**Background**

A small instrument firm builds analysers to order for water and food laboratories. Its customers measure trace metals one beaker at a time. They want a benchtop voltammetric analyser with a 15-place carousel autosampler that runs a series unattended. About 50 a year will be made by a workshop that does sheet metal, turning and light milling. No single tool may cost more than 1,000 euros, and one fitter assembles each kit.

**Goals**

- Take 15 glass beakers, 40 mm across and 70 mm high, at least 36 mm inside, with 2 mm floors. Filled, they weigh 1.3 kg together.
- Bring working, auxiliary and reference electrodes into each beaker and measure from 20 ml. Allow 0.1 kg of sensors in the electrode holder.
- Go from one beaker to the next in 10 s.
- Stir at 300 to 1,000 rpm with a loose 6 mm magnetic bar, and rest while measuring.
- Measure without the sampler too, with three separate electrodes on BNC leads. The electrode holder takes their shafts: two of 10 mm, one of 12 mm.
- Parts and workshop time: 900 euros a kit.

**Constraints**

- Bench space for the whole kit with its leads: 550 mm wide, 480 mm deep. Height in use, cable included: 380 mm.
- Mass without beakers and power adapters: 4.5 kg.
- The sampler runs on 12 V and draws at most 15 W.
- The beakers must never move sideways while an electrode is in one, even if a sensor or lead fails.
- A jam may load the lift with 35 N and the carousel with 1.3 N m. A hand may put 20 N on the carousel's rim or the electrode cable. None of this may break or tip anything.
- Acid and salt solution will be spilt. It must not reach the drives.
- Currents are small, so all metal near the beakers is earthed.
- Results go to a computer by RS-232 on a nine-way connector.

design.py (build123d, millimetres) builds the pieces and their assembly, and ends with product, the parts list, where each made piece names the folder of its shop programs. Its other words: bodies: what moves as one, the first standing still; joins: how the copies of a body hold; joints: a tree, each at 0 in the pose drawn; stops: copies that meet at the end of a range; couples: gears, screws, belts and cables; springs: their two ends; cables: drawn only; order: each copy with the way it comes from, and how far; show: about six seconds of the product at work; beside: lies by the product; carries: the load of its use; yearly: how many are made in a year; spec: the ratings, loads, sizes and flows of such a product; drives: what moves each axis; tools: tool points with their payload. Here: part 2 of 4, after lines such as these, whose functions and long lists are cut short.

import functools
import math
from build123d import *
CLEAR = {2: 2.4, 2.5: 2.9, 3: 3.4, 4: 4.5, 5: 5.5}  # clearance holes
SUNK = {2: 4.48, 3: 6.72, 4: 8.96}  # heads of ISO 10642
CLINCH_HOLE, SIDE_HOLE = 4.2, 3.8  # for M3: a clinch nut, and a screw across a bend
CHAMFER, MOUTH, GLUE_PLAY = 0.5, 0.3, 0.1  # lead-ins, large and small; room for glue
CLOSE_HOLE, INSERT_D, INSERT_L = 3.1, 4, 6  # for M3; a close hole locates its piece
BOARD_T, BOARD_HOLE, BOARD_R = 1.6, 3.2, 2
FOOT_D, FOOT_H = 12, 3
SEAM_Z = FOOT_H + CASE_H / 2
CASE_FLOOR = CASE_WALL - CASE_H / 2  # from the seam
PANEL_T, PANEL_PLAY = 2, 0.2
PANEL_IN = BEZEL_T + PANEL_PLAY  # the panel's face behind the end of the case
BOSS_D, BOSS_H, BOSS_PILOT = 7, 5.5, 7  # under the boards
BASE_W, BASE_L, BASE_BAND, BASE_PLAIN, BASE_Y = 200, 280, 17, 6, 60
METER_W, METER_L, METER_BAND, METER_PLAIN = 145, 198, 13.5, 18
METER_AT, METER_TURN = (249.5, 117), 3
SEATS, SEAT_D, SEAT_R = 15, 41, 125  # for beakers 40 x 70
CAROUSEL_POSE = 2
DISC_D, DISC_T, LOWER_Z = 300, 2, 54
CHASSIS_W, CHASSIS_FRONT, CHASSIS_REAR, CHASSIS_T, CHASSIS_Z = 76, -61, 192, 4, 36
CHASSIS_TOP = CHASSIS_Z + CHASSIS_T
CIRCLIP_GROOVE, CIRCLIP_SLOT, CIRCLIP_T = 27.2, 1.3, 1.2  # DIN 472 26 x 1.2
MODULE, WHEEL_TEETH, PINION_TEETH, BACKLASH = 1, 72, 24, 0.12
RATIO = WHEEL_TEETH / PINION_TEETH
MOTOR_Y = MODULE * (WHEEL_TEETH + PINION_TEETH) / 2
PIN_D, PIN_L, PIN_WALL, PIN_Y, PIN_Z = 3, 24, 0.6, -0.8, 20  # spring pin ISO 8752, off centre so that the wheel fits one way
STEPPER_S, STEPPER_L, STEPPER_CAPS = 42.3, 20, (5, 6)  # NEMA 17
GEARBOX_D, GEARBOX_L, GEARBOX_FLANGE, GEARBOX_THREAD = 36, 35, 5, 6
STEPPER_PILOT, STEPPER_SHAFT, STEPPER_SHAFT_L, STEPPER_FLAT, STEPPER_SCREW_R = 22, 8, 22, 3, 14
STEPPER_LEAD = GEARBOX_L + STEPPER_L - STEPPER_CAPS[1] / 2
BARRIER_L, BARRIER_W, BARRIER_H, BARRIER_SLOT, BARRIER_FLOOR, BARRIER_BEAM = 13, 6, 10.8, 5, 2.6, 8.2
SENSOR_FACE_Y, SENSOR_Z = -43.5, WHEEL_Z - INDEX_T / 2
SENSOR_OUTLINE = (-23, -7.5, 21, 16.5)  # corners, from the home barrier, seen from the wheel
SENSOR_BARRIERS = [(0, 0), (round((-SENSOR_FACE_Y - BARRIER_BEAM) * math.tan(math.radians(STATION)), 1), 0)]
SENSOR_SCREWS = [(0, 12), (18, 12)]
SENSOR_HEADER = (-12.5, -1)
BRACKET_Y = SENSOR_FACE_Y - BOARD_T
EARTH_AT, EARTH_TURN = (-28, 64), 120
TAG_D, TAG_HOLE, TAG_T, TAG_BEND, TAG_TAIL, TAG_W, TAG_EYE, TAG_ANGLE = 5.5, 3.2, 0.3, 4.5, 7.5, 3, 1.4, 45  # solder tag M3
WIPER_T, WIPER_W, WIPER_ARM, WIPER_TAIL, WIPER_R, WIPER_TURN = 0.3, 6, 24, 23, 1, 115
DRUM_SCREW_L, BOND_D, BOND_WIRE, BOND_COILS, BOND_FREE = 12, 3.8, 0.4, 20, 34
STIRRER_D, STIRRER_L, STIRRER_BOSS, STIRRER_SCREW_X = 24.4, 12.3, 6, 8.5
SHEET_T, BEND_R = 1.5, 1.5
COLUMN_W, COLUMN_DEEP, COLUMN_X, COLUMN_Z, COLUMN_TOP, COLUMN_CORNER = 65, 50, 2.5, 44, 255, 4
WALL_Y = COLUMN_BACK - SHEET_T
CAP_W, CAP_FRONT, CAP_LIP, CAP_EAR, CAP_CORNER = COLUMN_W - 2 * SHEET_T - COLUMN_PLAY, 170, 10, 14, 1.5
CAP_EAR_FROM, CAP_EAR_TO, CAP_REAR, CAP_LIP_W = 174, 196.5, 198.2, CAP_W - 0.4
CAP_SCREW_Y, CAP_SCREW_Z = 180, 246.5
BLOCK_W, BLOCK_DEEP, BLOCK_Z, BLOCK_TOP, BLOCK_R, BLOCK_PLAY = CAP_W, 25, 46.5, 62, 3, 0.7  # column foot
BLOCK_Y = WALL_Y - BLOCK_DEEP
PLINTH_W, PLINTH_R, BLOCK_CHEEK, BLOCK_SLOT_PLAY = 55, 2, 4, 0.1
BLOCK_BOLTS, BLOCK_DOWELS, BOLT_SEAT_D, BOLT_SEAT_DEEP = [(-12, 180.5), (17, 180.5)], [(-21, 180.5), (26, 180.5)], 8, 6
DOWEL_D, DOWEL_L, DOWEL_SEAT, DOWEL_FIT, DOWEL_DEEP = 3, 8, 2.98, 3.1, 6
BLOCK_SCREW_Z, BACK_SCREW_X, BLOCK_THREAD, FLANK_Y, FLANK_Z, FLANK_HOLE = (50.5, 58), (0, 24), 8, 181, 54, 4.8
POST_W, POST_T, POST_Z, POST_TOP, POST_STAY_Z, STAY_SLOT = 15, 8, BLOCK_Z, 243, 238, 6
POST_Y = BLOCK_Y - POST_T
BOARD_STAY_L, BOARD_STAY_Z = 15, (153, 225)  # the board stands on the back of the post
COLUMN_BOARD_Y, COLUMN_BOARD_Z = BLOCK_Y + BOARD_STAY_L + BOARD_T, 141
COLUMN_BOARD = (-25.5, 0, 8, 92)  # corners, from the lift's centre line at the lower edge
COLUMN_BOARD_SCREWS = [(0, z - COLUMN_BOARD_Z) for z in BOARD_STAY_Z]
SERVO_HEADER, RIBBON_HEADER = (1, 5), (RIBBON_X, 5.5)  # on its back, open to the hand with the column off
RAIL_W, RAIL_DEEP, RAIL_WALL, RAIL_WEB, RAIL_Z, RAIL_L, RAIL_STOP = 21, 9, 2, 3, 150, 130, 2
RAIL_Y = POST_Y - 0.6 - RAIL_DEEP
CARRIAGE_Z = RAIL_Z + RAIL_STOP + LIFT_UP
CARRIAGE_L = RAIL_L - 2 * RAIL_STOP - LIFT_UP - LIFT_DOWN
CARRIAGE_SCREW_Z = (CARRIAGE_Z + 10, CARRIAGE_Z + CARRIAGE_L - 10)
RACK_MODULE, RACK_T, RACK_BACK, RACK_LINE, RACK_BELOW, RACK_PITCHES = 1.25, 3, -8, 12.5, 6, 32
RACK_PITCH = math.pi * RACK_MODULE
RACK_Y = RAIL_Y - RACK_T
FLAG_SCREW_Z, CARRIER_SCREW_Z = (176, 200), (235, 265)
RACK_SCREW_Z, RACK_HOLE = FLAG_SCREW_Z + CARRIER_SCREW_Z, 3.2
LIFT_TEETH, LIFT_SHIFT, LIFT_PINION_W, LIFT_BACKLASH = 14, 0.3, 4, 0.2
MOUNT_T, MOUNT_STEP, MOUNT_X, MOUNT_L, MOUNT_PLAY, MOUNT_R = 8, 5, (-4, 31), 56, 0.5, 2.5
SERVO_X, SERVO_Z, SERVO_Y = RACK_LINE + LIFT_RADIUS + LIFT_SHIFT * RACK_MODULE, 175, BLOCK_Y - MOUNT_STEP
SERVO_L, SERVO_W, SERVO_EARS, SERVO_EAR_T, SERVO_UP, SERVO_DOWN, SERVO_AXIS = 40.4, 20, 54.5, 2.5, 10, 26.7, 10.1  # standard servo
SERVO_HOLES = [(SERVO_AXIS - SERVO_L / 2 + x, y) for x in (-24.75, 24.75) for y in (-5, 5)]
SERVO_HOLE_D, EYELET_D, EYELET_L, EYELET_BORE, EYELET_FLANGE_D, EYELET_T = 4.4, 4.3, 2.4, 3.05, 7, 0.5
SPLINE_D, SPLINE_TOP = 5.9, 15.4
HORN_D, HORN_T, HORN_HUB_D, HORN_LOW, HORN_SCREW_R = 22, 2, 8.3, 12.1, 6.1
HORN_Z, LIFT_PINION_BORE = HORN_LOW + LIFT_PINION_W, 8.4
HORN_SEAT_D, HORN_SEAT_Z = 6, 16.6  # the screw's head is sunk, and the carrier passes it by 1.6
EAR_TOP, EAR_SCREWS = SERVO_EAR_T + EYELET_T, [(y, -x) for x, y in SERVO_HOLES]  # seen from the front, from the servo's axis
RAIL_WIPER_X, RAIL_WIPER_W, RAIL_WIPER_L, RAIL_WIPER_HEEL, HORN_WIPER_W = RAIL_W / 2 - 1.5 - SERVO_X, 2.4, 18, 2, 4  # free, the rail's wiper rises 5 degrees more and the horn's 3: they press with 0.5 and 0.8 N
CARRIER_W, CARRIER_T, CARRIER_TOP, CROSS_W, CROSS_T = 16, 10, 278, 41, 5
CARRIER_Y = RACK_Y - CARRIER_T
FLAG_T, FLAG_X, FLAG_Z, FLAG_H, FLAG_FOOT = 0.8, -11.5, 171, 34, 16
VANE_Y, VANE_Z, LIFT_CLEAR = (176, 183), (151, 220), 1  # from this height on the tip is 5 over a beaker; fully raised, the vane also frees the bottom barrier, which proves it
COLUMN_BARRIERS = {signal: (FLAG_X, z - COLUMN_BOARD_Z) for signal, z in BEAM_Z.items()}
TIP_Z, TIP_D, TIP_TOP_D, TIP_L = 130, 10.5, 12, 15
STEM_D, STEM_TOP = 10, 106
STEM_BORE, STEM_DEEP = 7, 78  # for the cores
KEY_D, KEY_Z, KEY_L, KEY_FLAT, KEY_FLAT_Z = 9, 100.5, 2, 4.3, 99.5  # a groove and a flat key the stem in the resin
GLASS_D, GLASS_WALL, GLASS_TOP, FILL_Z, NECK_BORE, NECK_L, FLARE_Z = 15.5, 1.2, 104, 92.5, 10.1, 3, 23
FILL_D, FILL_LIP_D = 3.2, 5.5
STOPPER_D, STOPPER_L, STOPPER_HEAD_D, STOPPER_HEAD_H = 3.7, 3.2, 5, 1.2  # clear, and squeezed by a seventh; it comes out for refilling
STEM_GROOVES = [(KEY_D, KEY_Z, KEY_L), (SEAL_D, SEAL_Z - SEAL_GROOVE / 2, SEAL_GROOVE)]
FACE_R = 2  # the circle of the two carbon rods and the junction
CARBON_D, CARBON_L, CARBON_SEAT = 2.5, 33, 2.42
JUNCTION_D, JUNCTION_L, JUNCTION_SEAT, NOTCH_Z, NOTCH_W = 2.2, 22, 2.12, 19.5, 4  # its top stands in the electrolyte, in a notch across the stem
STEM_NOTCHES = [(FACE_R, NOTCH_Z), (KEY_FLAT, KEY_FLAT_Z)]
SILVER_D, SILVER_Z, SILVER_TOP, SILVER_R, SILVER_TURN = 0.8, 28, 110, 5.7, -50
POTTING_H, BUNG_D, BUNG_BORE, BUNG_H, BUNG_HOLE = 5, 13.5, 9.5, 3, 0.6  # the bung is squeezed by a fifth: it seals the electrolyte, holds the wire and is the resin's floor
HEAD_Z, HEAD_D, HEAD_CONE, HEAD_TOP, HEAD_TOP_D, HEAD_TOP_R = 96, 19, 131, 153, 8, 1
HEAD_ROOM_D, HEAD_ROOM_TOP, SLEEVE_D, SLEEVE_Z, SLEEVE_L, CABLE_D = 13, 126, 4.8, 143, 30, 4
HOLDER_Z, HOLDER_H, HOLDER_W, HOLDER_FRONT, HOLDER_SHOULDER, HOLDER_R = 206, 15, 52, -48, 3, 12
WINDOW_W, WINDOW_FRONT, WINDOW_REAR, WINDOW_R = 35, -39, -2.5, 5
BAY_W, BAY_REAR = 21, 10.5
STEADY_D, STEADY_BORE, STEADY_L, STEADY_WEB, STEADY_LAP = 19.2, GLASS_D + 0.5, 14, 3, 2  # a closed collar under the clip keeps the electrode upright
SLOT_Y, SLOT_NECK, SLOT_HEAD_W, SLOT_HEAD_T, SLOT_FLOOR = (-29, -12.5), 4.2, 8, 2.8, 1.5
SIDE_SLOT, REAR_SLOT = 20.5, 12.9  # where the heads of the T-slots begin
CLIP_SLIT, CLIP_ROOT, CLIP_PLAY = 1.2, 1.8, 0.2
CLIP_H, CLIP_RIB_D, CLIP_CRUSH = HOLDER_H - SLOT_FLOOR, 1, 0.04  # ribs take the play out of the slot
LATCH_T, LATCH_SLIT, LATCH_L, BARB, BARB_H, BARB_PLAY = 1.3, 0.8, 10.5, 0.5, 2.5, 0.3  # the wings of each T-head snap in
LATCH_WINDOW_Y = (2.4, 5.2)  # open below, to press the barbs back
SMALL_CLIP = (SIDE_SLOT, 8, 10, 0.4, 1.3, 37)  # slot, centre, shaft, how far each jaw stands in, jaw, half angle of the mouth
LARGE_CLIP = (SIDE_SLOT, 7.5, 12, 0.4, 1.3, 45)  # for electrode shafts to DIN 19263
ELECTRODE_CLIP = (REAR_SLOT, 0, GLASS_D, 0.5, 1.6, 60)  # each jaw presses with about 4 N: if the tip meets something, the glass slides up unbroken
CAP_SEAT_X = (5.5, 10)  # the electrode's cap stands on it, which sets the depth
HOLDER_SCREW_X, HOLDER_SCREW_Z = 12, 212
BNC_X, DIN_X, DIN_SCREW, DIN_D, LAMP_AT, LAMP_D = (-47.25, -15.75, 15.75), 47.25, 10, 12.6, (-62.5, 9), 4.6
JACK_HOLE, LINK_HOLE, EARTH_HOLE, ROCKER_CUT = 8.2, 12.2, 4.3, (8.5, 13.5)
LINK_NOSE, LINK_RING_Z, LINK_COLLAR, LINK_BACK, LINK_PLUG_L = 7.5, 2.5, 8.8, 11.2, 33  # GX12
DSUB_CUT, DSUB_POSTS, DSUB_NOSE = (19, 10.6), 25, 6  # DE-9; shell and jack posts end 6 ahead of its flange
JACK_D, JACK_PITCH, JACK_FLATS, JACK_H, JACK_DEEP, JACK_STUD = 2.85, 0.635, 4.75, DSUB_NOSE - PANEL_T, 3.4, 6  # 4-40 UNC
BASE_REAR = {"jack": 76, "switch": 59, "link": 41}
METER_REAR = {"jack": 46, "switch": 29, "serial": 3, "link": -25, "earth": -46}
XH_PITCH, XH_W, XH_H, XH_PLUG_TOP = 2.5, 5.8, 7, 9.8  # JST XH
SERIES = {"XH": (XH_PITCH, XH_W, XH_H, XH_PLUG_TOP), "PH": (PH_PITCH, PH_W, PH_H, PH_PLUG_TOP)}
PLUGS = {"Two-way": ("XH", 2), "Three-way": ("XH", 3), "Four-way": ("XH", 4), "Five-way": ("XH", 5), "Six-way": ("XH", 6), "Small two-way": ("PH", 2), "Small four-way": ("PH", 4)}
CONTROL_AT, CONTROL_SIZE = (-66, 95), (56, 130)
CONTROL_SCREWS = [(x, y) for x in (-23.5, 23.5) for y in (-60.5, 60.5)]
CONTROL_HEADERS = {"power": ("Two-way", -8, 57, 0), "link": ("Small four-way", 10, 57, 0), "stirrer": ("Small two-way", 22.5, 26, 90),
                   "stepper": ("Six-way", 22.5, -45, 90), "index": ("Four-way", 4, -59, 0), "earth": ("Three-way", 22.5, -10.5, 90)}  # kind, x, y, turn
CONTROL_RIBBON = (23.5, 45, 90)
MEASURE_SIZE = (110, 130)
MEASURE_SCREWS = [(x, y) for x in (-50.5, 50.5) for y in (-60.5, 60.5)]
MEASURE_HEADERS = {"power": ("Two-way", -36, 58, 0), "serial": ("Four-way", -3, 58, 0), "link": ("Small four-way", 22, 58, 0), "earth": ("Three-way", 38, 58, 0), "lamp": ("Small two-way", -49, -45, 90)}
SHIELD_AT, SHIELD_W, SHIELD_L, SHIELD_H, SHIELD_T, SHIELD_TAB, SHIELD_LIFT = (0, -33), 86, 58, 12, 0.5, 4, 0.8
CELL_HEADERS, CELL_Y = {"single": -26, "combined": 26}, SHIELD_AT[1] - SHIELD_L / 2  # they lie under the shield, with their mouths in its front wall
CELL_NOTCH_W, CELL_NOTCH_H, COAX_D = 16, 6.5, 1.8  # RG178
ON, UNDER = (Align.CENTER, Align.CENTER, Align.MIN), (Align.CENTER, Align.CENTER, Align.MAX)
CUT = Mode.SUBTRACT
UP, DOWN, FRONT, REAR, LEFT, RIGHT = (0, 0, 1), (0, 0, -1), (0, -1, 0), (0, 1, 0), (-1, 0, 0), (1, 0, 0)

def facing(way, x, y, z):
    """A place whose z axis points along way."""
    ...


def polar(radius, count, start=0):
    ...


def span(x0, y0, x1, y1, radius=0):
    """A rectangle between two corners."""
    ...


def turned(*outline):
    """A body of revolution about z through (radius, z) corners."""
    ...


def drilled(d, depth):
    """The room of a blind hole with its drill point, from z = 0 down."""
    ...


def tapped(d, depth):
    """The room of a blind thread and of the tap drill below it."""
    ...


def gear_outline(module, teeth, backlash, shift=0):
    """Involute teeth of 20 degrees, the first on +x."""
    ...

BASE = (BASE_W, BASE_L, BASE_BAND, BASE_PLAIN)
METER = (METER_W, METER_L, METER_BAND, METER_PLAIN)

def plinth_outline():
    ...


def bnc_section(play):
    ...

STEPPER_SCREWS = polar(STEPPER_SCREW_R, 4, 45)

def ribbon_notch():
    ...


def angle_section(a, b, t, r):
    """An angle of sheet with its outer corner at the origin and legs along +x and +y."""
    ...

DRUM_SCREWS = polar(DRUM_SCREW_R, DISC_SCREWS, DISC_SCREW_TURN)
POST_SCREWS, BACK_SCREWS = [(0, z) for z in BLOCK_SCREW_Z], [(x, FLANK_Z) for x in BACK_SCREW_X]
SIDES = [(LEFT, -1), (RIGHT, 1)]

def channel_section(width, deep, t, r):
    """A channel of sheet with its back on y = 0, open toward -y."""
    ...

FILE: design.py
def make_column_cap():
    """The middle of the top's front edge is the origin."""
    deep, bend, ear = CAP_REAR - CAP_FRONT, BEND_R + SHEET_T, CAP_EAR_FROM - CAP_FRONT
    with BuildPart() as cap:
        extrude(Plane.XZ.offset(-ear) * channel_section(CAP_W, CAP_EAR, SHEET_T, BEND_R), CAP_EAR_TO - CAP_EAR_FROM, dir=REAR)
        extrude(span(bend - CAP_W / 2, bend, CAP_W / 2 - bend, deep), SHEET_T, dir=DOWN)
        extrude(Plane((CAP_LIP_W / 2, 0, 0), x_dir=REAR, z_dir=LEFT) * angle_section(bend + 0.01, CAP_LIP, SHEET_T, BEND_R), CAP_LIP_W, dir=LEFT)
        fillet(cap.edges().filter_by(Axis.Y).filter_by_position(Axis.Z, -CAP_LIP - 0.1, -CAP_LIP + 0.1), CAP_CORNER)
        with Locations(facing(RIGHT, 0, CAP_SCREW_Y - CAP_FRONT, CAP_SCREW_Z - COLUMN_TOP)):
            Hole(CLINCH_HOLE / 2)
    return cap.part


def block_outline():
    with BuildSketch() as outline:
        add(span(COLUMN_X - BLOCK_W / 2, BLOCK_Y - BLOCK_CHEEK, COLUMN_X + BLOCK_W / 2, WALL_Y, BLOCK_R))
        add(ribbon_notch(), mode=CUT)
    return Pos(0, -BLOCK_Y) * outline.sketch


BLOCK_TAPS = [*[(way, (x, y, z - CHASSIS_TOP)) for way, y, screws in ((FRONT, 0, POST_SCREWS), (REAR, BLOCK_DEEP, BACK_SCREWS)) for x, z in screws],
              *[(way, (COLUMN_X + side * BLOCK_W / 2, FLANK_Y - BLOCK_Y, FLANK_Z - CHASSIS_TOP)) for way, side in SIDES]]


def make_column_foot():
    """Its plinth stands on the chassis at z = 0. The post lies in a slot in its front, on y = 0; the column is screwed to its back and flanks."""
    height, slot, mouth = BLOCK_TOP - CHASSIS_TOP, (POST_W + BLOCK_SLOT_PLAY) / 2, CHAMFER - BLOCK_CHEEK
    with BuildPart() as block:
        extrude(block_outline(), height, dir=UP)
        with BuildSketch():  # the step that passes over the case's collar
            Rectangle(2 * BLOCK_W, 2 * BLOCK_W)
            add(plinth_outline(), mode=CUT)
        extrude(amount=BLOCK_Z - CHASSIS_TOP, mode=CUT)
        with BuildSketch():
            Polygon((0, 0), (0, -BLOCK_CHEEK), (slot + CHAMFER, -BLOCK_CHEEK), (slot, mouth), (slot, 0), align=None)
            mirror(about=Plane.YZ)
        extrude(amount=height, mode=CUT)
        with Locations(*[(x, y - BLOCK_Y, height) for x, y in BLOCK_BOLTS]):
            CounterBoreHole(CLEAR[4] / 2, BOLT_SEAT_D / 2, BOLT_SEAT_DEEP)
        with Locations(*[facing(DOWN, x, y - BLOCK_Y, 0) for x, y in BLOCK_DOWELS]):
            add(drilled(DOWEL_FIT, DOWEL_DEEP), mode=CUT)
        with Locations(*[facing(way, *place) for way, place in BLOCK_TAPS]):
            add(tapped(4, BLOCK_THREAD), mode=CUT)
    return block.part


def make_guide_post():
    """Flat bar; the middle of its front face's lower edge is the origin."""
    with BuildPart() as post:
        extrude(span(-POST_W / 2, 0, POST_W / 2, POST_T), POST_TOP - POST_Z)
        for heights, d in ((BLOCK_SCREW_Z, CLEAR[4]), (CARRIAGE_SCREW_Z, CLOSE_HOLE), ((*BOARD_STAY_Z, POST_STAY_Z), 3)):
            with Locations(*[facing(FRONT, 0, 0, z - POST_Z) for z in heights]):
                Hole(d / 2)
    return post.part


# ---------------------------------------------------------------- lift
MOUNT_Z = SERVO_Z + SERVO_L / 2 - SERVO_AXIS
MOUNT_TAPS = [(SERVO_X + y, SERVO_Z - x - MOUNT_Z) for x, y in SERVO_HOLES]
MOUNT_HOLES = [(0, z - MOUNT_Z) for z in CARRIAGE_SCREW_Z]


def mount_outline():
    reach = SERVO_L / 2 + MOUNT_PLAY
    with BuildSketch() as outline:
        add(span(MOUNT_X[0], -MOUNT_L / 2, MOUNT_X[1], MOUNT_L / 2, 1))
        add(span(SERVO_X - SERVO_W / 2 - MOUNT_PLAY, -reach, 2 * MOUNT_X[1], reach, MOUNT_R), mode=CUT)
    return outline.sketch


def make_servo_mount():
    """A fork for the servo's ears, on z = 0; its rebate lies against the post, and eyelets centre the ears on its threads, which sets the mesh."""
    with BuildPart() as mount:
        extrude(mount_outline(), MOUNT_T, dir=DOWN)
        extrude(span(2 * MOUNT_X[0], -MOUNT_L, POST_W / 2, MOUNT_L), MOUNT_STEP, dir=DOWN, mode=CUT)
        for places, d in ((MOUNT_TAPS, 3), (MOUNT_HOLES, CLEAR[3])):
            with Locations(*places):
                Hole(d / 2)
    return mount.part


def wiper_foot(screws, left):
    """It lies under two of the servo's screws."""
    (_, height), (right, _) = screws
    with BuildSketch() as foot:
        add(span(left, height - WIPER_W / 2, right + EYELET_FLANGE_D / 2, height + WIPER_W / 2))
        with Locations(*screws):
            Circle(CLEAR[3] / 2, mode=CUT)
    return foot.sketch


def make_rail_wiper():
    """Its heel bears on the back of the rail, which covers it over the whole stroke, and earths what the lift carries."""
    root, rise = EAR_SCREWS[0][1] - WIPER_W / 2, SERVO_Y - EAR_TOP - RAIL_Y - RAIL_DEEP - WIPER_T
    heel, end = root - RAIL_WIPER_L, root - RAIL_WIPER_L - RAIL_WIPER_HEEL
    with BuildPart() as wiper:
        extrude(wiper_foot(EAR_SCREWS[:2], RAIL_WIPER_X - RAIL_WIPER_W / 2), WIPER_T, dir=UP)
        with BuildSketch(Plane.YZ.offset(RAIL_WIPER_X)):
            Polygon((end, 0), (heel, rise), (root, 0), (root + 1, 0), (root + 1, WIPER_T), (root, WIPER_T), (heel, rise + WIPER_T), (end, WIPER_T), align=None)
        extrude(amount=RAIL_WIPER_W / 2, both=True)
    return wiper.part


def make_horn_wiper():
    """Its leg bears on the horn's rim from below, and earths horn, pinion and their screws."""
    rim, low = HORN_D / 2, EAR_SCREWS[2:]
    with BuildPart() as wiper:
        extrude(wiper_foot(low, low[0][0] - EYELET_FLANGE_D / 2), WIPER_T, dir=UP)
        extrude(Plane((HORN_WIPER_W / 2, -rim, 0), x_dir=FRONT, z_dir=LEFT) * angle_section(-low[0][1] - rim, HORN_Z + HORN_T - EAR_TOP, WIPER_T, WIPER_T), HORN_WIPER_W, dir=LEFT)
    return wiper.part


RACK_ENDS = (-RACK_BELOW * RACK_PITCH, (RACK_PITCHES - RACK_BELOW) * RACK_PITCH)


def make_rack():
    """Flat, along y, with its teeth toward +x; the pinion meets it at y = 0."""
    slope, tip, root = math.tan(math.radians(20)), RACK_MODULE, -1.25 * RACK_MODULE
    half = lambda x: RACK_PITCH / 4 + LIFT_BACKLASH / 4 + x * slope
    with BuildPart() as rack:
        with BuildSketch():
            add(span(RACK_BACK, RACK_ENDS[0], RACK_LINE + tip, RACK_ENDS[1]))
            with Locations(*[(RACK_LINE, RACK_ENDS[0] + k * RACK_PITCH) for k in range(RACK_PITCHES + 1)]):
                Polygon((root, -half(root)), (tip + 1, -half(tip + 1)), (tip + 1, half(tip + 1)), (root, half(root)), align=None, mode=CUT)
        extrude(amount=RACK_T)
        with Locations(*[(0, z - SERVO_Z) for z in RACK_SCREW_Z]):
            Hole(RACK_HOLE / 2)
    return rack.part


HORN_SCREWS = polar(HORN_SCREW_R, 2)


def make_lift_pinion():
    """It sits on the hub of the servo's horn, behind its plate."""
    with BuildPart() as pinion:
        extrude(gear_outline(RACK_MODULE, LIFT_TEETH, LIFT_BACKLASH / 2, LIFT_SHIFT), LIFT_PINION_W, dir=UP)
        with Locations((0, 0, LIFT_PINION_W)):
            CounterSinkHole(LIFT_PINION_BORE / 2, LIFT_PINION_BORE / 2 + MOUTH, counter_sink_angle=90)
        with Locations(*HORN_SCREWS):
            Hole(2 / 2)
    return pinion.part


def carrier_outline():
    with BuildSketch() as outline:
        add(span(-CROSS_W / 2, 0, CROSS_W / 2, HOLDER_H))
        add(span(-CARRIER_W / 2, 0, CARRIER_W / 2, CARRIER_TOP - HOLDER_Z))
        fillet([v for v in outline.vertices() if abs(v.Y - HOLDER_H) < 0.1 and abs(v.X) < CARRIER_W], 3.5)  # the cutter's corner
        fillet([v for v in outline.vertices() if abs(v.X) > CARRIER_W or v.Y > 2 * HOLDER_H], 1)
    return outline.sketch


def make_carrier():
    """Flat, with its back on z = 0; the arms are thinned from behind to pass the horn."""
    with BuildPart() as carrier:
        extrude(carrier_outline(), CARRIER_T, dir=UP)
        for side in (-1, 1):
            extrude(span(side * CARRIER_W / 2, -1, side * CROSS_W, 2 * HOLDER_H), CARRIER_T - CROSS_T, dir=UP, mode=CUT)
        with Locations(*[(0, z - HOLDER_Z, CARRIER_T) for z in CARRIER_SCREW_Z]):
            CounterSinkHole(CLEAR[3] / 2, SUNK[3] / 2, counter_sink_angle=90)
        with Locations(*[facing(DOWN, side * HOLDER_SCREW_X, HOLDER_SCREW_Z - HOLDER_Z, CARRIER_T - CROSS_T) for side in (-1, 1)]):
            CounterSinkHole(CLEAR[3] / 2, SUNK[3] / 2, counter_sink_angle=90)
    return carrier.part


FLAG_CORNER, FLAG_Y = FLAG_X - FLAG_T / 2, RACK_Y - FLAG_T
VANE = (VANE_Y[0] - FLAG_Y, VANE_Z[0] - FLAG_Z, VANE_Y[1] - FLAG_Y, VANE_Z[1] - FLAG_Z)


def make_flag():
    """Its long vane darkens the lowest light barrier wherever the electrode could meet a beaker. The outer corner of its bend stands on the z axis."""
    with BuildPart() as flag:
        extrude(angle_section(FLAG_FOOT, VANE[0], FLAG_T, FLAG_T), FLAG_H, dir=UP)
        extrude(Plane.YZ * span(*VANE), FLAG_T, dir=RIGHT)
        with Locations(*[facing(FRONT, -FLAG_CORNER, 0, z - FLAG_Z) for z in FLAG_SCREW_Z]):
            Hole(CLEAR[3] / 2, FLAG_T)
    return flag.part


def tee_slot(head, play):
    """The head bears on the slot's shoulders; neck, back and wings have play."""
    with BuildSketch() as slot:
        add(span(head - 9, play - SLOT_NECK / 2, head + 1, SLOT_NECK / 2 - play))
        add(span(head, play - SLOT_HEAD_W / 2, head + SLOT_HEAD_T - play, SLOT_HEAD_W / 2 - play))
    return slot.sketch


def clip_seat(head):
    """The room of a T-slot, and of the two windows under it that the barbs snap into."""
    with BuildPart() as room:
        extrude(Plane.XY.offset(SLOT_FLOOR) * tee_slot(head, 0), CLIP_H, dir=UP)
        with BuildSketch():
            add(span(head, LATCH_WINDOW_Y[0], head + SLOT_HEAD_T, LATCH_WINDOW_Y[1]))
            mirror(about=Plane.XZ)
        extrude(amount=SLOT_FLOOR + BARB_H + BARB_PLAY)
    return room.part


def make_holder():
    """A frame with five T-slots for spring clips; the electrode's axis is z."""
    back = CARRIER_Y - SEAT_R
    with BuildPart() as holder:
        with BuildSketch():
            add(span(-HOLDER_W / 2, HOLDER_FRONT, HOLDER_W / 2, HOLDER_SHOULDER + 2, HOLDER_R))
            add(span(-CROSS_W / 2, 0, CROSS_W / 2, back))
            add(span(-WINDOW_W / 2, WINDOW_FRONT, WINDOW_W / 2, WINDOW_REAR, WINDOW_R), mode=CUT)
            add(span(-BAY_W / 2, -BAY_REAR, BAY_W / 2, BAY_REAR, 2), mode=CUT)
        extrude(amount=HOLDER_H)
        with Locations(*[Pos(0, y) * Rot(0, 0, turn) for y in SLOT_Y for turn in (0, 180)]):
            add(clip_seat(SIDE_SLOT), mode=CUT)
        add(clip_seat(REAR_SLOT), rotation=(0, 0, 90), mode=CUT)
        extrude(span(-BAY_W / 2 - STEADY_LAP, WINDOW_REAR, BAY_W / 2 + STEADY_LAP, BAY_REAR + STEADY_LAP, 2), STEADY_WEB, dir=DOWN)  # the collar hangs on a floor under the bay
        Cylinder(STEADY_D / 2, STEADY_L, align=UNDER)
        CounterSinkHole(STEADY_BORE / 2, STEADY_BORE / 2 + CHAMFER, counter_sink_angle=90)
        with Locations(*[facing(REAR, side * HOLDER_SCREW_X, back, HOLDER_SCREW_Z - HOLDER_Z) for side in (-1, 1)]):
            Cylinder(INSERT_D / 2, INSERT_L + 1, align=UNDER, mode=CUT)  # for heat-set inserts M3
    return holder.part


def clip(head, centre, shaft, squeeze, jaw, mouth, seat=0):
    """Two spring jaws on a slit stem with a T-head; each is shifted in toward the other. seat is how far their backs rise above the holder."""
    wing, rib = SLOT_HEAD_W / 2 - CLIP_PLAY, CLIP_RIB_D / 2
    flare, crest = shaft * math.tan(math.radians(mouth)), CLIP_CRUSH - rib
    with BuildPart() as spring:
        with BuildSketch():
            add(tee_slot(head, CLIP_PLAY))
            with Locations((centre, -squeeze)):
                Circle(shaft / 2 + jaw)
                Circle(shaft / 2, mode=CUT)
                Polygon((0, 0), (-shaft, flare), (-shaft, -flare), align=None, mode=CUT)
            add(span(-head, 0, 2 * head, -head), mode=CUT)
            mirror(about=Plane.XZ)
            add(span(centre, -CLIP_SLIT / 2, head - CLIP_ROOT, CLIP_SLIT / 2), mode=CUT)
        extrude(amount=CLIP_H + seat)
        if seat:
            with BuildSketch(Plane.XY.offset(CLIP_H)):
                Rectangle(4 * head, 4 * head)
                add(span(CAP_SEAT_X[0], -shaft, CAP_SEAT_X[1], shaft), mode=CUT)
            extrude(amount=seat, mode=CUT)
        with Locations((centre, 0, CLIP_H + seat)):
            Cone(shaft / 2 - squeeze - 0.1, shaft / 2 + 0.1, 1, align=UNDER, mode=CUT)  # lead-in
        with BuildSketch(Plane.YZ.offset(head)):  # a slit frees each wing
            add(span(wing - LATCH_T - LATCH_SLIT, 0, wing - LATCH_T, LATCH_L))
            mirror(about=Plane.YZ)
        extrude(amount=SLOT_HEAD_T, mode=CUT)
        with BuildSketch(Plane.YZ.offset(head)):  # barbs
            Polygon((wing, 0), (SLOT_HEAD_W / 2 + BARB, BARB_H - 0.5), (SLOT_HEAD_W / 2 + BARB, BARB_H), (wing, BARB_H), align=None)
            mirror(about=Plane.YZ)
        extrude(amount=SLOT_HEAD_T - CLIP_PLAY)
        with Locations((head + SLOT_HEAD_T + crest, 0), *[(head - CLIP_ROOT / 2, side * (SLOT_NECK / 2 + crest)) for side in (-1, 1)]):
            add(turned((0, 0), (rib, 2), (rib, CLIP_H), (0, CLIP_H)))
    return spring.part


def make_small_clip():
    return clip(*SMALL_CLIP)


def make_large_clip():
    return clip(*LARGE_CLIP)


def make_electrode_clip():
    return clip(*ELECTRODE_CLIP, seat=TIP_Z + HEAD_Z - HOLDER_Z - HOLDER_H)


# ---------------------------------------------------------------- electrode
CARBONS = polar(FACE_R, 3, -90)[1:]
SILVER_AT = polar(SILVER_R, 1, SILVER_TURN)[0]


def make_electrode_body():
    """Tip and hollow stem in one; working and auxiliary electrodes and the reference's junction end in its flat face."""
    with BuildPart() as body:
        add(turned((0, 0), (TIP_D / 2 - MOUTH, 0), (TIP_D / 2, MOUTH), (TIP_TOP_D / 2, TIP_L), (STEM_D / 2, TIP_L), (STEM_D / 2, STEM_TOP - MOUTH), (STEM_D / 2 - MOUTH, STEM_TOP), (0, STEM_TOP)))
        with Locations((0, 0, STEM_TOP)):
            add(drilled(STEM_BORE, STEM_DEEP), mode=CUT)
        for d, z, length in STEM_GROOVES:
            with Locations((0, 0, z)):
                add(rod(TIP_TOP_D, length, d), mode=CUT)
        with Locations(*CARBONS):
            Hole(CARBON_SEAT / 2)
        with Locations(facing(DOWN, 0, -FACE_R, 0)):
            add(drilled(JUNCTION_SEAT, NOTCH_Z + NOTCH_W), mode=CUT)
        with Locations(*[(0, -floor, z) for floor, z in STEM_NOTCHES]):
            Box(STEM_D, STEM_D, NOTCH_W, align=(Align.CENTER, Align.MAX, Align.MIN), mode=CUT)
    return body.part


def make_electrode_cap():
    seat, room, cone, top = (z - HEAD_Z for z in (GLASS_TOP, HEAD_ROOM_TOP, HEAD_CONE, HEAD_TOP))
    glass, sleeve = (GLASS_D + GLUE_PLAY) / 2, (SLEEVE_D + GLUE_PLAY) / 2
    with BuildPart() as cap:
        add(turned((glass, MOUTH), (glass + MOUTH, 0), (HEAD_D / 2 - MOUTH, 0), (HEAD_D / 2, MOUTH), (HEAD_D / 2, cone), (HEAD_TOP_D / 2, top), (sleeve + MOUTH, top), (sleeve, top - MOUTH),
                   (sleeve, room + 0.6 * (HEAD_ROOM_D / 2 - sleeve)), (HEAD_ROOM_D / 2, room), (HEAD_ROOM_D / 2, seat), (glass, seat)))
        fillet(cap.faces().sort_by(Axis.Z)[-1].outer_wire().edges(), HEAD_TOP_R)
    return cap.part


def make_glass_sleeve():
    """It holds the reference's electrolyte, and its ground neck stands on the tip's shoulder."""
    neck, full = NECK_BORE / 2, GLASS_D / 2 - GLASS_WALL
    with BuildPart() as glass:
        with BuildSketch(Plane.XZ):
            with BuildLine():
                for wall in (0, GLASS_WALL):
                    Line((neck + wall, TIP_L), (neck + wall, TIP_L + NECK_L))
                    Spline((neck + wall, TIP_L + NECK_L), (full + wall, FLARE_Z), tangents=((0, 1), (0, 1)))
                    Line((full + wall, FLARE_Z), (full + wall, GLASS_TOP))
                Line((neck, TIP_L), (neck + GLASS_WALL, TIP_L))
                Line((full, GLASS_TOP), (full + GLASS_WALL, GLASS_TOP))
            make_face()
        revolve()
        with Locations(facing(FRONT, 0, -GLASS_D / 2, FILL_Z)):  # filling hole with a fired lip
            Cone(FILL_LIP_D / 2, FILL_D / 2 + 0.3, GLASS_WALL)
            Hole(FILL_D / 2, GLASS_D / 4)
    return glass.part


def rod(d, length, bore=0):
    with BuildPart() as piece:
        Cylinder(d / 2, length, align=ON)
        if bore:
            Hole(bore / 2)
    return piece.part


def make_bung():
    """A ring off a silicone tube, pierced for the silver wire."""
    with BuildPart() as ring:
        add(rod(BUNG_D, BUNG_H, BUNG_BORE))
        with Locations(SILVER_AT):
            Hole(BUNG_HOLE / 2)
    return ring.part


def make_filling_stopper():
    """Its head lies on the lip of the filling hole, at z = 0."""
    plug, head = STOPPER_D / 2, STOPPER_HEAD_D / 2
    with BuildPart() as stopper:
        add(turned((0, -STOPPER_L), (plug - CHAMFER, -STOPPER_L), (plug, CHAMFER - STOPPER_L), (plug, 0), (head, 0), (head, STOPPER_HEAD_H), (0, STOPPER_HEAD_H)))
        fillet(stopper.edges().group_by(Axis.Z)[-1], STOPPER_HEAD_H / 2)
    return stopper.part


def make_potting():
    with BuildPart() as resin:
        add(rod(GLASS_D - 2 * GLASS_WALL, POTTING_H, STEM_D))
        with Locations((0, 0, KEY_Z - GLASS_TOP + POTTING_H)):
            add(rod(STEM_D + SILVER_D, KEY_L, KEY_D))
        with Locations((0, -KEY_FLAT, KEY_FLAT_Z - GLASS_TOP + POTTING_H)):
            Box(STEM_D / 2 + 1, 1, NOTCH_W, align=(Align.CENTER, Align.MAX, Align.MIN))
        with Locations(SILVER_AT):
            Hole(SILVER_D / 2 + 0.01)
    return resin.part


# ---------------------------------------------------------------- boards
def board(corners, screws):
    with BuildPart() as plate:
        with BuildSketch():
            add(span(*corners, BOARD_R))
            with Locations(*screws):
                Circle(BOARD_HOLE / 2, mode=CUT)
        extrude(amount=BOARD_T)
    return plate.part


def centred(size):
    return -size[0] / 2, -size[1] / 2, size[0] / 2, size[1] / 2


def make_control_board():
    return board(centred(CONTROL_SIZE), CONTROL_SCREWS)


def make_measuring_board():
    return board(centred(MEASURE_SIZE), MEASURE_SCREWS)


def make_column_board():
    return board(COLUMN_BOARD, COLUMN_BOARD_SCREWS)


def make_sensor_board():
    """Its barriers look toward +y, so its x runs against the product's."""
    return board(SENSOR_OUTLINE, [(-x, y) for x, y in SENSOR_SCREWS])


def make_shield():
    """A folded can over the analog part and both cell headers; its top lies on z = 0, and it stands on four tabs."""
    bend, wall = 2 * SHIELD_T, SHIELD_H - SHIELD_LIFT
    with BuildPart() as can:
        for turn, across, along in ((0, SHIELD_W, SHIELD_L), (90, SHIELD_L, SHIELD_W)):
            side = Plane.XZ.rotated((0, 0, turn))
            extrude(side * channel_section(across, wall, SHIELD_T, SHIELD_T), along / 2 - bend - SHIELD_T, both=True)
            extrude(side * channel_section(across, SHIELD_H, SHIELD_T, SHIELD_T), SHIELD_TAB / 2, both=True)
        with Locations(*[(x - SHIELD_AT[0], -SHIELD_L / 2, -SHIELD_H) for x in CELL_HEADERS.values()]):
            Box(CELL_NOTCH_W, 2 * bend, CELL_NOTCH_H, align=ON, mode=CUT)
    return can.part


# ---------------------------------------------------------------- bought parts
def shank(d, length):
    return turned((0, 0), (0, -length), (0.38 * d, -length), (d / 2, 0.12 * d - length), (d / 2, 0))


def hex_socket(flats, depth):
    with BuildPart() as socket:
        with BuildSketch():
            RegularPolygon(flats / 2, 6, major_radius=False)
        extrude(amount=-depth)
    return socket.part


def pan_screw(d, length):
    """ISO 7045, and the tapping screws 2.2 and 2.9."""
    head, high = {2: (4, 1.6), 2.2: (4.2, 1.8), 2.5: (5, 2.1), 2.9: (5.5, 2.4), 3: (5.6, 2.4), 4: (8, 3.1), 5: (9.5, 3.7)}[d]
    with BuildPart() as screw:
        add(shank(d, length))
        Cylinder(head / 2, high, align=ON)
        fillet(screw.edges().group_by(Axis.Z)[-1], 0.55 * high)
        with Locations((0, 0, high)):
            for turn in (0, 90):
                Box(0.5 * head, 0.11 * head, 0.55 * high, rotation=(0, 0, turn), align=UNDER, mode=CUT)
    return screw.part


def slotted_screw(d, length, head, high):
    """ISO 1580."""
    with BuildPart() as screw:
        add(shank(d, length))
        Cylinder(head / 2, high, align=ON)
        fillet(screw.edges().group_by(Axis.Z)[-1], 0.5 * high)
        with Locations((0, 0, high)):
            Box(head, 0.8, 0.4 * high, rotation=(0, 0, -45), align=UNDER, mode=CUT)
    return screw.part


def socket_screw(d, length, head, high, flats):
    """ISO 4762 and ISO 7380."""
    with BuildPart() as screw:
        add(shank(d, length))
        Cylinder(head / 2, high, align=ON)
        fillet(screw.edges().group_by(Axis.Z)[-1], 0.1 * d if high == d else 0.8 * high)
        with Locations((0, 0, high)):
            add(hex_socket(flats, 0.55 * high), mode=CUT)
    return screw.part


def sunk_screw(d, length):
    """ISO 10642."""
    with BuildPart() as screw:
        add(shank(d, length))
        Cone(d / 2, SUNK[d] / 2, (SUNK[d] - d) / 2, align=UNDER)
        add(hex_socket({2: 1.3, 3: 2, 4: 2.5}[d], 0.44 * d), mode=CUT)
    return screw.part


def set_screw(d, length):
    """ISO 4026."""
    with BuildPart() as screw:
        add(shank(d, length))
        add(hex_socket(d / 2, 0.39 * length), mode=CUT)
    return screw.part


def hexagon(flats, length, bore, deep=None, stud=0):
    """A nut or a standoff, from z = 0 up."""
    with BuildPart() as piece:
        with BuildSketch():
            RegularPolygon(flats / 2, 6, major_radius=False, rotation=30)
        extrude(amount=length)
        with Locations((0, 0, length)):
            Cylinder(bore / 2, deep or length, align=UNDER, mode=CUT)
        if stud:
            add(shank(bore, stud))
        else:
            Cylinder(bore / 2, deep or length, align=ON, mode=CUT)
    return piece.part


def make_wheel_pin():
    with BuildPart() as pin:
        Cylinder(PIN_D / 2, PIN_L)
        chamfer(pin.edges().filter_by(GeomType.CIRCLE), PIN_WALL / 2)
        Hole(PIN_D / 2 - PIN_WALL)
        Box(0.4, PIN_D, PIN_L, align=(Align.CENTER, Align.MAX, Align.CENTER), mode=CUT)  # slot
    return pin.part


def make_eyelet():
    bore, sleeve, flange = EYELET_BORE / 2, EYELET_D / 2, EYELET_FLANGE_D / 2
    return turned((bore, -EYELET_L), (sleeve, -EYELET_L), (sleeve, 0), (flange, 0), (flange, EYELET_T), (bore, EYELET_T))


def make_clinch_nut():
    return turned((1.5, -0.9), (CLINCH_HOLE / 2, -0.9), (CLINCH_HOLE / 2, 0), (3.15, 0), (3.15, 1.5), (1.5, 1.5))


def make_insert():
    return turned((1.5, 0), (1.5, -INSERT_L), (INSERT_D / 2, -INSERT_L), (INSERT_D / 2, 0))


TAG_TAIL_PLACE = Location((TAG_BEND, 0, TAG_T / 2), (0, -TAG_ANGLE, 0))
TAG_EYE_PLACE = TAG_TAIL_PLACE * Pos(TAG_TAIL - TAG_W / 2, 0)


def make_earth_tag():
    """The ring lies on z = 0, and the tail rises toward +x."""
    with BuildPart() as tag:
        Cylinder(TAG_D / 2, TAG_T, align=ON)
        extrude(span(0, -TAG_W / 2, TAG_BEND, TAG_W / 2), TAG_T, dir=UP)
        Hole(TAG_HOLE / 2)
        with Locations(TAG_TAIL_PLACE):
            Cylinder(TAG_T / 2, TAG_W, rotation=(90, 0, 0))
            Box(TAG_TAIL - TAG_W / 2, TAG_W, TAG_T, align=(Align.MIN, Align.CENTER, Align.CENTER))
        with Locations(TAG_EYE_PLACE):
            Cylinder(TAG_W / 2, TAG_T)
            Cylinder(TAG_EYE / 2, 2 * TAG_T, mode=CUT)
    return tag.part


def make_foot():
    return turned((0, 0), (0, -FOOT_H), (FOOT_D / 2 - 1, -FOOT_H), (FOOT_D / 2, 0))

def make_circlip():
    with BuildPart() as ring:
        with BuildSketch():
            Circle(CIRCLIP_GROOVE / 2)
            with Locations((0, -0.56)):
                Circle(CIRCLIP_GROOVE / 2 - 2.24, mode=CUT)
            with Locations((4.65, -9.9), (-4.65, -9.9)):
                Circle(2)
                Circle(1, mode=CUT)
            Rectangle(5.3, CIRCLIP_GROOVE, align=(Align.CENTER, Align.MAX), mode=CUT)
        extrude(amount=CIRCLIP_T)
    return ring.part


def stepper_block(top, tall):
    with BuildPart() as block:
        with Locations((0, 0, top)):
            Box(STEPPER_S, STEPPER_S, tall, align=UNDER)
        chamfer(block.edges().filter_by(Axis.Z), 4.5)
    return block.part


def make_stepper_gearbox():
    """Its face lies on z = 0."""
    with BuildPart() as gearbox:
        Cylinder(GEARBOX_D / 2, GEARBOX_L, align=UNDER)
        add(stepper_block(GEARBOX_FLANGE - GEARBOX_L, GEARBOX_FLANGE))
        Cylinder(STEPPER_PILOT / 2, 2, align=ON)
        with Locations((0, 0, 2)):
            Cylinder(STEPPER_SHAFT / 2 + 0.05, 13, align=UNDER, mode=CUT)
        with Locations(*STEPPER_SCREWS):
            Cylinder(3 / 2, GEARBOX_THREAD, align=UNDER, mode=CUT)
    return gearbox.part


def make_stepper_caps():
    front, rear = STEPPER_CAPS
    with BuildPart() as caps:
        add([stepper_block(-GEARBOX_L, front), stepper_block(rear - GEARBOX_L - STEPPER_L, rear)])
        with Locations((0, -STEPPER_S / 2, -STEPPER_LEAD)):
            Box(6.3, 4, 2.7, mode=CUT)  # where the leads come out
    return caps.part


def make_stepper_stator():
    return stepper_block(-GEARBOX_L - STEPPER_CAPS[0], STEPPER_L - sum(STEPPER_CAPS))


def make_stepper_shaft():
    """The gearbox's output."""
    r, end = STEPPER_SHAFT / 2, STEPPER_SHAFT_L
    with BuildPart() as shaft:
        add(turned((0, -10.8), (r, -10.8), (r, end - MOUTH), (r - MOUTH, end), (0, end)))
        with Locations((0, STEPPER_FLAT + 1, end)):
            Box(STEPPER_SHAFT, 2, 15, align=UNDER, mode=CUT)
    return shaft.part


def make_stirrer_motor():
    with BuildPart() as motor:
        Cylinder(STIRRER_D / 2, STIRRER_L, align=UNDER)
        fillet(motor.edges().group_by(Axis.Z)[-1], 0.9)
        Cylinder(STIRRER_BOSS / 2, 1.2, align=ON)
        Cylinder(1.02, 4.4, mode=CUT)
        with GridLocations(2 * STIRRER_SCREW_X, 0, 2, 1):
            Cylinder(1, 3, align=UNDER, mode=CUT)
        with Locations((0, -8, -STIRRER_L), (0, 8, -STIRRER_L)):
            Box(2.4, 0.4, 2.5, align=UNDER)  # terminals
    return motor.part


def make_capacitor():
    """Axial, with its leads cut to lie between the motor's terminals."""
    return turned((0, -7.8), (0.25, -7.8), (0.25, -2), (1.25, -1.6), (1.25, 1.6), (0.25, 2), (0.25, 7.8), (0, 7.8))


def make_servo_case():
    mid = SERVO_AXIS - SERVO_L / 2
    with BuildPart() as case:
        with BuildSketch(Plane.XY.offset(-SERVO_DOWN)):
            with Locations((mid, 0)):
                RectangleRounded(SERVO_L, SERVO_W, 1)
        extrude(amount=SERVO_DOWN + SERVO_UP)
        with BuildSketch():
            with Locations((mid, 0)):
                RectangleRounded(SERVO_EARS, SERVO_W, 1.6)
            with Locations(*SERVO_HOLES):
                Circle(SERVO_HOLE_D / 2, mode=CUT)
        extrude(amount=SERVO_EAR_T)
        with Locations((0, 0, SERVO_UP)):
            Cylinder(6.5, 1.6, align=ON)
            Cylinder(SPLINE_D / 2 + 0.05, 4, mode=CUT)
        with Locations((-21, 0, SERVO_UP)):
            Box(12, 16, 0.4, align=UNDER, mode=CUT)  # label field
        with Locations((SERVO_AXIS, 0, 4 - SERVO_DOWN)):
            Box(3, 4.5, 1.9, mode=CUT)  # where the lead comes out
    return case.part


def make_servo_horn():
    """Rim and hub are turned to size, and two holes countersunk for the pinion's screws; its spline is a plain bore."""
    with BuildPart() as horn:
        with Locations((0, 0, HORN_LOW)):
            Cylinder(HORN_HUB_D / 2, LIFT_PINION_W, align=ON)
        with Locations((0, 0, HORN_Z)):
            Cylinder(HORN_D / 2, HORN_T, align=ON)
        with Locations((0, 0, SPLINE_TOP)):
            Cylinder(SPLINE_D / 2, SPLINE_TOP, align=UNDER, mode=CUT)
        with Locations((0, 0, HORN_Z + HORN_T)):
            CounterBoreHole(CLEAR[3] / 2, HORN_SEAT_D / 2, HORN_Z + HORN_T - HORN_SEAT_Z)
            with Locations(*HORN_SCREWS):
                CounterSinkHole(1.1, SUNK[2] / 2, HORN_T, counter_sink_angle=90)
    return horn.part


def make_guide_rail():
    """A C-section, web on y = 0, with a stop tab at each end."""
    inner = RAIL_W / 2 - RAIL_WALL
    with BuildPart() as rail:
        with BuildSketch():
            add(span(-RAIL_W / 2, 0, RAIL_W / 2, RAIL_DEEP, 0.8))
            add(span(-inner, RAIL_WEB, inner, RAIL_DEEP - 1.5), mode=CUT)
            add(span(1 - inner, RAIL_WEB, inner - 1, RAIL_DEEP), mode=CUT)
        extrude(amount=RAIL_L)
        with Locations((0, RAIL_WEB + 1.5, RAIL_STOP / 2), (0, RAIL_WEB + 1.5, RAIL_L - RAIL_STOP / 2)):
            Box(4, 3, RAIL_STOP)
        with Locations(*[facing(FRONT, 0, 0, z - RAIL_Z) for z in RACK_SCREW_Z]):
            Hole(3 / 2, RAIL_WEB)
    return rail.part


def make_guide_carriage():
    inner, back = RAIL_W / 2 - RAIL_WALL - 0.04, POST_Y - RAIL_Y
    with BuildPart() as carriage:
        with BuildSketch():
            add(span(-inner, RAIL_WEB + 0.04, inner, RAIL_DEEP - 1.54))
            add(span(1.3 - inner, RAIL_WEB + 1, inner - 1.3, back))
            add(span(-5, 0, 5, RAIL_WEB + 0.8), mode=CUT)
        extrude(amount=CARRIAGE_L)
        with Locations(*[facing(REAR, 0, back, z - CARRIAGE_Z) for z in CARRIAGE_SCREW_Z]):
            Hole(3 / 2)
    return carriage.part


def make_light_barrier():
    with BuildPart() as fork:
        Box(BARRIER_L, BARRIER_W, BARRIER_H, align=ON)
        with Locations((0, 0, BARRIER_FLOOR)):
            Box(BARRIER_SLOT, BARRIER_W, BARRIER_H, align=ON, mode=CUT)
    return fork.part


def header(length, width, high):
    """A shrouded header with a key slot, standing on z = 0."""
    with BuildPart() as shroud:
        Box(length, width, high, align=ON)
        with Locations((0, 0, 1)):
            Box(length - 1.4, width - 1.4, high, align=ON, mode=CUT)
            with Locations((0, -width / 2)):
                Box(1.2, width, high, align=ON, mode=CUT)
    return shroud.part


def plug(length, width, top):
    with BuildPart() as housing:
        with Locations((0, 0, 1)):
            Box(length - 1.4, width - 1.4, top - 1, align=ON)
            with Locations((0, -width / 4)):
                Box(1.1, width / 2, top - 1, align=ON)  # key
    return housing.part


def jst_header(kind):
    series, ways = PLUGS[kind]
    pitch, width, high, _ = SERIES[series]
    return header(pitch * (ways + 1), width, high)


def jst_plug(kind):
    series, ways = PLUGS[kind]
    pitch, width, _, top = SERIES[series]
    return plug(pitch * (ways + 1), width, top)


PICO_SIZE, PICO_H, PICO_TOP = (11.8, 3.3), 4.2, 5.7  # PicoBlade, 8 ways
SERVO_PLUG_SIZE, SERVO_HEADER_H, SERVO_PLUG_TOP = (9.2, 4), 8, 16


def make_supply_socket():
    """Barrel socket 5.5 x 2.1; the panel's face lies on z = 0."""
    return turned((0, -13), (3.25, -13), (3.25, -8), (4, -8), (4, 0), (5, 0), (5, 2), (2.9, 2), (2.9, -7), (1, -7), (1, 0), (0, 0))


def make_power_switch():
    cut_w, cut_l = ROCKER_CUT
    with BuildPart() as switch:
        Box(cut_w + 2, cut_l + 1.5, 1.5, align=ON)
        Box(cut_w - 0.2, cut_l - 0.2, 10.5, align=UNDER)
        with BuildSketch(Plane.YZ):  # snap wedges
            Polygon((cut_l / 2 - 0.2, -PANEL_T), (cut_l / 2 + 0.5, -PANEL_T), (cut_l / 2 - 0.2, -7), align=None)
            mirror(about=Plane.YZ)
        extrude(amount=1.9, both=True)
        with BuildSketch(Plane.YZ):  # rocker
            Polygon((-5.4, 1.5), (5.4, 1.5), (5, 3.8), (0, 2), (-5.4, 1.8), align=None)
        extrude(amount=cut_w / 2 - 1, both=True)
        with Locations((0, -2.5, -10.5), (0, 2.5, -10.5)):
            Box(2.8, 0.8, 6, align=UNDER)
    return switch.part


def make_link_socket():
    """GX12, flange behind the panel."""
    with BuildPart() as socket:
        add(turned((0, -8.5), (6, -8.5), (6, -4), (7.5, -4), (7.5, -PANEL_T), (6, -PANEL_T), (6, LINK_NOSE), (4.8, LINK_NOSE), (4.8, 0), (0, 0)))
        with Locations((0, 0, -3)):
            with PolarLocations(2.7, 4, 45):
                Cylinder(0.5, 18)
    return socket.part


def make_link_plug():
    """GX12, with a clamp of two ears on its cable."""
    end, cable = LINK_PLUG_L, CABLE_D / 2
    with BuildPart() as body:
        add(turned((0, 0.2), (4.65, 0.2), (4.65, LINK_NOSE), (5.35, LINK_NOSE), (5.35, LINK_COLLAR), (4.65, LINK_COLLAR), (4.65, LINK_BACK), (6.5, LINK_BACK), (6.5, end - 11), (4.5, end - 8),
                   (4.5, end), (cable, end), (cable, end - 8), (0, end - 8)))
        with Locations((-5, 0, end - 3.5), (5, 0, end - 3.5)):
            Box(3, 5, 5)
        with PolarLocations(2.7, 4, 45):
            Cylinder(0.53, LINK_NOSE, align=ON, mode=CUT)
    return body.part


def make_link_plug_ring():
    with BuildPart() as ring:
        add(turned((6, LINK_RING_Z), (7.5, LINK_RING_Z), (7.5, LINK_BACK - 0.1), (4.75, LINK_BACK - 0.1), (4.75, LINK_COLLAR), (6, LINK_COLLAR)))
        with PolarLocations(7.5, 20):
            Box(0.7, 0.8, LINK_BACK, align=ON, mode=CUT)  # grip
    return ring.part


def make_serial_socket():
    """DE-9, flange behind the panel."""
    nose = DSUB_NOSE - PANEL_T
    with BuildPart() as socket:
        with BuildSketch(Plane.XY.offset(-PANEL_T)):
            RectangleRounded(30.8, 12.5, 1)
        extrude(amount=-3)
        with BuildSketch(Plane.XY.offset(-10)) as shell:
            Trapezoid(17.5, 8, 80)
            fillet(shell.vertices(), 2.4)
        extrude(amount=10 + nose)
        with GridLocations(DSUB_POSTS, 0, 2, 1):
            Hole(JACK_D / 2)
        with Locations(*[(2.77 * k, -1.42, nose) for k in range(-2, 3)], *[(2.77 * (k + 0.5), 1.42, nose) for k in range(-2, 2)]):
            Hole(0.55, 5)
    return socket.part


def make_earth_post():
    return turned((0, -11), (2, -11), (2, 0), (5, 0), (5, 3), (3, 3), (3, 5), (5, 5), (4.5, 14), (2, 14), (2, 6), (0, 6))


def make_bnc_body():
    with BuildPart() as body:
        add(turned((3.2, 0), (6.35, 0), (6.35, 2), (5.8, 2.5), (4.8, 2.5), (4.8, 16), (4.2, 16), (4.2, 11), (3.2, 11)))
        extrude(bnc_section(0.1), -9)
        Hole(3.2)
        with Locations(facing(REAR, 0, 4.4, 11.5), facing(FRONT, 0, -4.4, 11.5)):
            Cylinder(1, 1.3, align=ON)  # bayonet pins
    return body.part


def make_bnc_insulator():
    return turned((1, -9), (3.2, -9), (3.2, 11), (2.4, 11), (2.4, 15), (1, 15))


def make_bnc_contact():
    return turned((0, -14), (1, -14), (1, 14.8), (0.6, 14.8), (0.6, 9), (0, 9))


def make_electrode_socket():
    """Round four-way socket with a flange behind the panel."""
    with BuildPart() as socket:
        add(turned((0, -13), (DIN_D / 2, -13), (DIN_D / 2, 1.2), (4.7, 1.2), (4.7, -7), (0, -7)))
        with BuildSketch(Plane.XY.offset(-PANEL_T)):
            SlotCenterToCenter(2 * DIN_SCREW, 7)
            Circle(8)
            Circle(DIN_D / 2, mode=CUT)
            with GridLocations(2 * DIN_SCREW, 0, 2, 1):
                Circle(2.5 / 2, mode=CUT)
        extrude(amount=-3)
        with Locations((0, 0, -13)):
            with PolarLocations(2.7, 4, 45):
                Cylinder(0.5, 3, align=UNDER)
    return socket.part


PLUG_L, BOOT_L = 33, 18


def make_electrode_plug():
    with BuildPart() as body:
        add(turned((0, -7), (4.7, -7), (4.7, 1.2), (5.9, 1.2), (5.9, 15), (6.8, 17), (6.8, PLUG_L - 1.5), (5.8, PLUG_L), (4.5, PLUG_L), (4.5, PLUG_L - 6), (0, PLUG_L - 6)))
        with Locations(*[(0, 0, 22 + 2.4 * k) for k in range(4)]):
            Torus(7, 0.7, mode=CUT)  # grip rings
        with Locations((0, 0, 15)):
            with PolarLocations(7.2, 10):
                Cylinder(1, 5.5, align=ON, mode=CUT)  # flutes
        with Locations((0, 6, 11)):
            Sphere(2)  # release button
    return body.part


def make_plug_boot():
    end = PLUG_L + BOOT_L
    return turned((CABLE_D / 2, PLUG_L - 6), (4.5, PLUG_L - 6), (4.5, PLUG_L + 5), (3, end - 2), (3.6, end - 1.5), (3.6, end), (CABLE_D / 2, end))


def make_lamp():
    """A 3 mm LED in a black snap-in holder."""
    with BuildPart() as lamp:
        add(turned((0, -7), (1.9, -7), (LAMP_D / 2 + 0.3, -PANEL_T), (LAMP_D / 2 - 0.05, -PANEL_T), (LAMP_D / 2 - 0.05, 0), (3.1, 0), (2.7, 1.4), (0, 1.4)))
        with Locations((0, 0, 1.4)):
            Sphere(1.5)
        with Locations((-1.27, 0, -7), (1.27, 0, -7)):
            Box(0.5, 0.5, 4, align=UNDER)
    return lamp.part


# ---------------------------------------------------------------- places
BASE_PLACE = Pos(0, BASE_Y, SEAM_Z)
METER_PLACE = Pos(*METER_AT, SEAM_Z) * Rot(0, 0, METER_TURN)
CASES = [(BASE_PLACE, BASE), (METER_PLACE, METER)]
front_of = lambda case, length: case * Plane((0, PANEL_IN - length / 2, 0), x_dir=RIGHT, z_dir=FRONT).location
rear_of = lambda case, length: case * Plane((0, length / 2 - PANEL_IN, 0), x_dir=LEFT, z_dir=REAR).location
BASE_FACE, BASE_BACK = front_of(BASE_PLACE, BASE_L), rear_of(BASE_PLACE, BASE_L)
METER_FACE, METER_BACK = front_of(METER_PLACE, METER_L), rear_of(METER_PLACE, METER_L)
BEHIND = Pos(0, 0, -PANEL_T)
INSIDE = BEHIND * Rot(180, 0, 0)
both_rears = lambda name: [BASE_BACK * Pos(BASE_REAR[name], 0), METER_BACK * Pos(METER_REAR[name], 0)]
meter_rear = lambda name: METER_BACK * Pos(METER_REAR[name], 0)
BNC_PLACES, DIN_PLACE, LAMP_PLACE = [METER_FACE * Pos(x, 0) for x in BNC_X], METER_FACE * Pos(DIN_X, 0), METER_FACE * Pos(*LAMP_AT)

TABLE = Rot(0, 0, CAROUSEL_POSE)
MOTOR_TURN = Pos(0, MOTOR_Y) * Rot(0, 0, 180 / PINION_TEETH - RATIO * CAROUSEL_POSE)
MOTOR_DOWN = Plane((0, 0, CHASSIS_TOP), x_dir=REAR, z_dir=DOWN).location
MOTOR_PLACE = Pos(0, MOTOR_Y) * MOTOR_DOWN
SERVO_PLACE = Plane((SERVO_X, SERVO_Y, SERVO_Z), x_dir=DOWN, z_dir=FRONT).location
HORN_PLACE = SERVO_PLACE * Rot(0, 0, 90)
ELECTRODE = Pos(0, SEAT_R, TIP_Z)
TAG_PLACE = Pos(*EARTH_AT, CHASSIS_Z) * Rot(0, 0, EARTH_TURN) * Rot(180, 0, 0)
BOND_PLACE = TABLE * Pos(*DRUM_SCREWS[0], LOWER_Z + DRUM_SCREW_L)

CONTROL_PLACE = Pos(*CONTROL_AT, SEAM_Z + CASE_FLOOR + BOSS_H)
MEASURE_PLACE = METER_PLACE * Pos(0, 0, CASE_FLOOR + BOSS_H)
COLUMN_BOARD_PLACE = facing(FRONT, 0, COLUMN_BOARD_Y, COLUMN_BOARD_Z)
SENSOR_PLACE = Plane((0, BRACKET_Y, SENSOR_Z), x_dir=LEFT, z_dir=REAR).location
on_board = lambda place, x, y, turn=0: place * Pos(x, y, BOARD_T) * Rot(0, 0, turn)
HEADERS = {f"{owner} {name}": (kind, on_board(place, *spot)) for owner, place, table in (("control", CONTROL_PLACE, CONTROL_HEADERS), ("measure", MEASURE_PLACE, MEASURE_HEADERS)) for name, (kind, *spot) in table.items()}
HEADERS["sensor index"] = (CONTROL_HEADERS["index"][0], SENSOR_PLACE * Pos(-SENSOR_HEADER[0], SENSOR_HEADER[1]) * Rot(180, 0, 0))
HEADERS.update({f"cell {name}": ("Five-way", MEASURE_PLACE * facing(FRONT, x, CELL_Y + XH_H, BOARD_T + XH_W / 2)) for name, x in CELL_HEADERS.items()})
headers = lambda kind: [place for its_kind, place in HEADERS.values() if its_kind == kind]
RIBBON_PLACES = [on_board(CONTROL_PLACE, *CONTROL_RIBBON), COLUMN_BOARD_PLACE * Pos(*RIBBON_HEADER, -PICO_SIZE[1] / 2) * Rot(90, 0, 0)]
SERVO_PLUG_PLACE = COLUMN_BOARD_PLACE * Pos(*SERVO_HEADER, -SERVO_PLUG_SIZE[1] / 2) * Rot(90, 0, 0)
BARRIER_PLACES = [*[on_board(SENSOR_PLACE, -x, y, 90) for x, y in SENSOR_BARRIERS], *[on_board(COLUMN_BOARD_PLACE, *spot) for spot in COLUMN_BARRIERS.values()]]

if __name__ == "__main__":
    m3x5, m3x6, m3x8, m4x10 = pan_screw(3, 5), pan_screw(3, 6), pan_screw(3, 8), socket_screw(4, 10, 7, 4, 3)
    many = lambda piece, places: [place * piece for place in places]
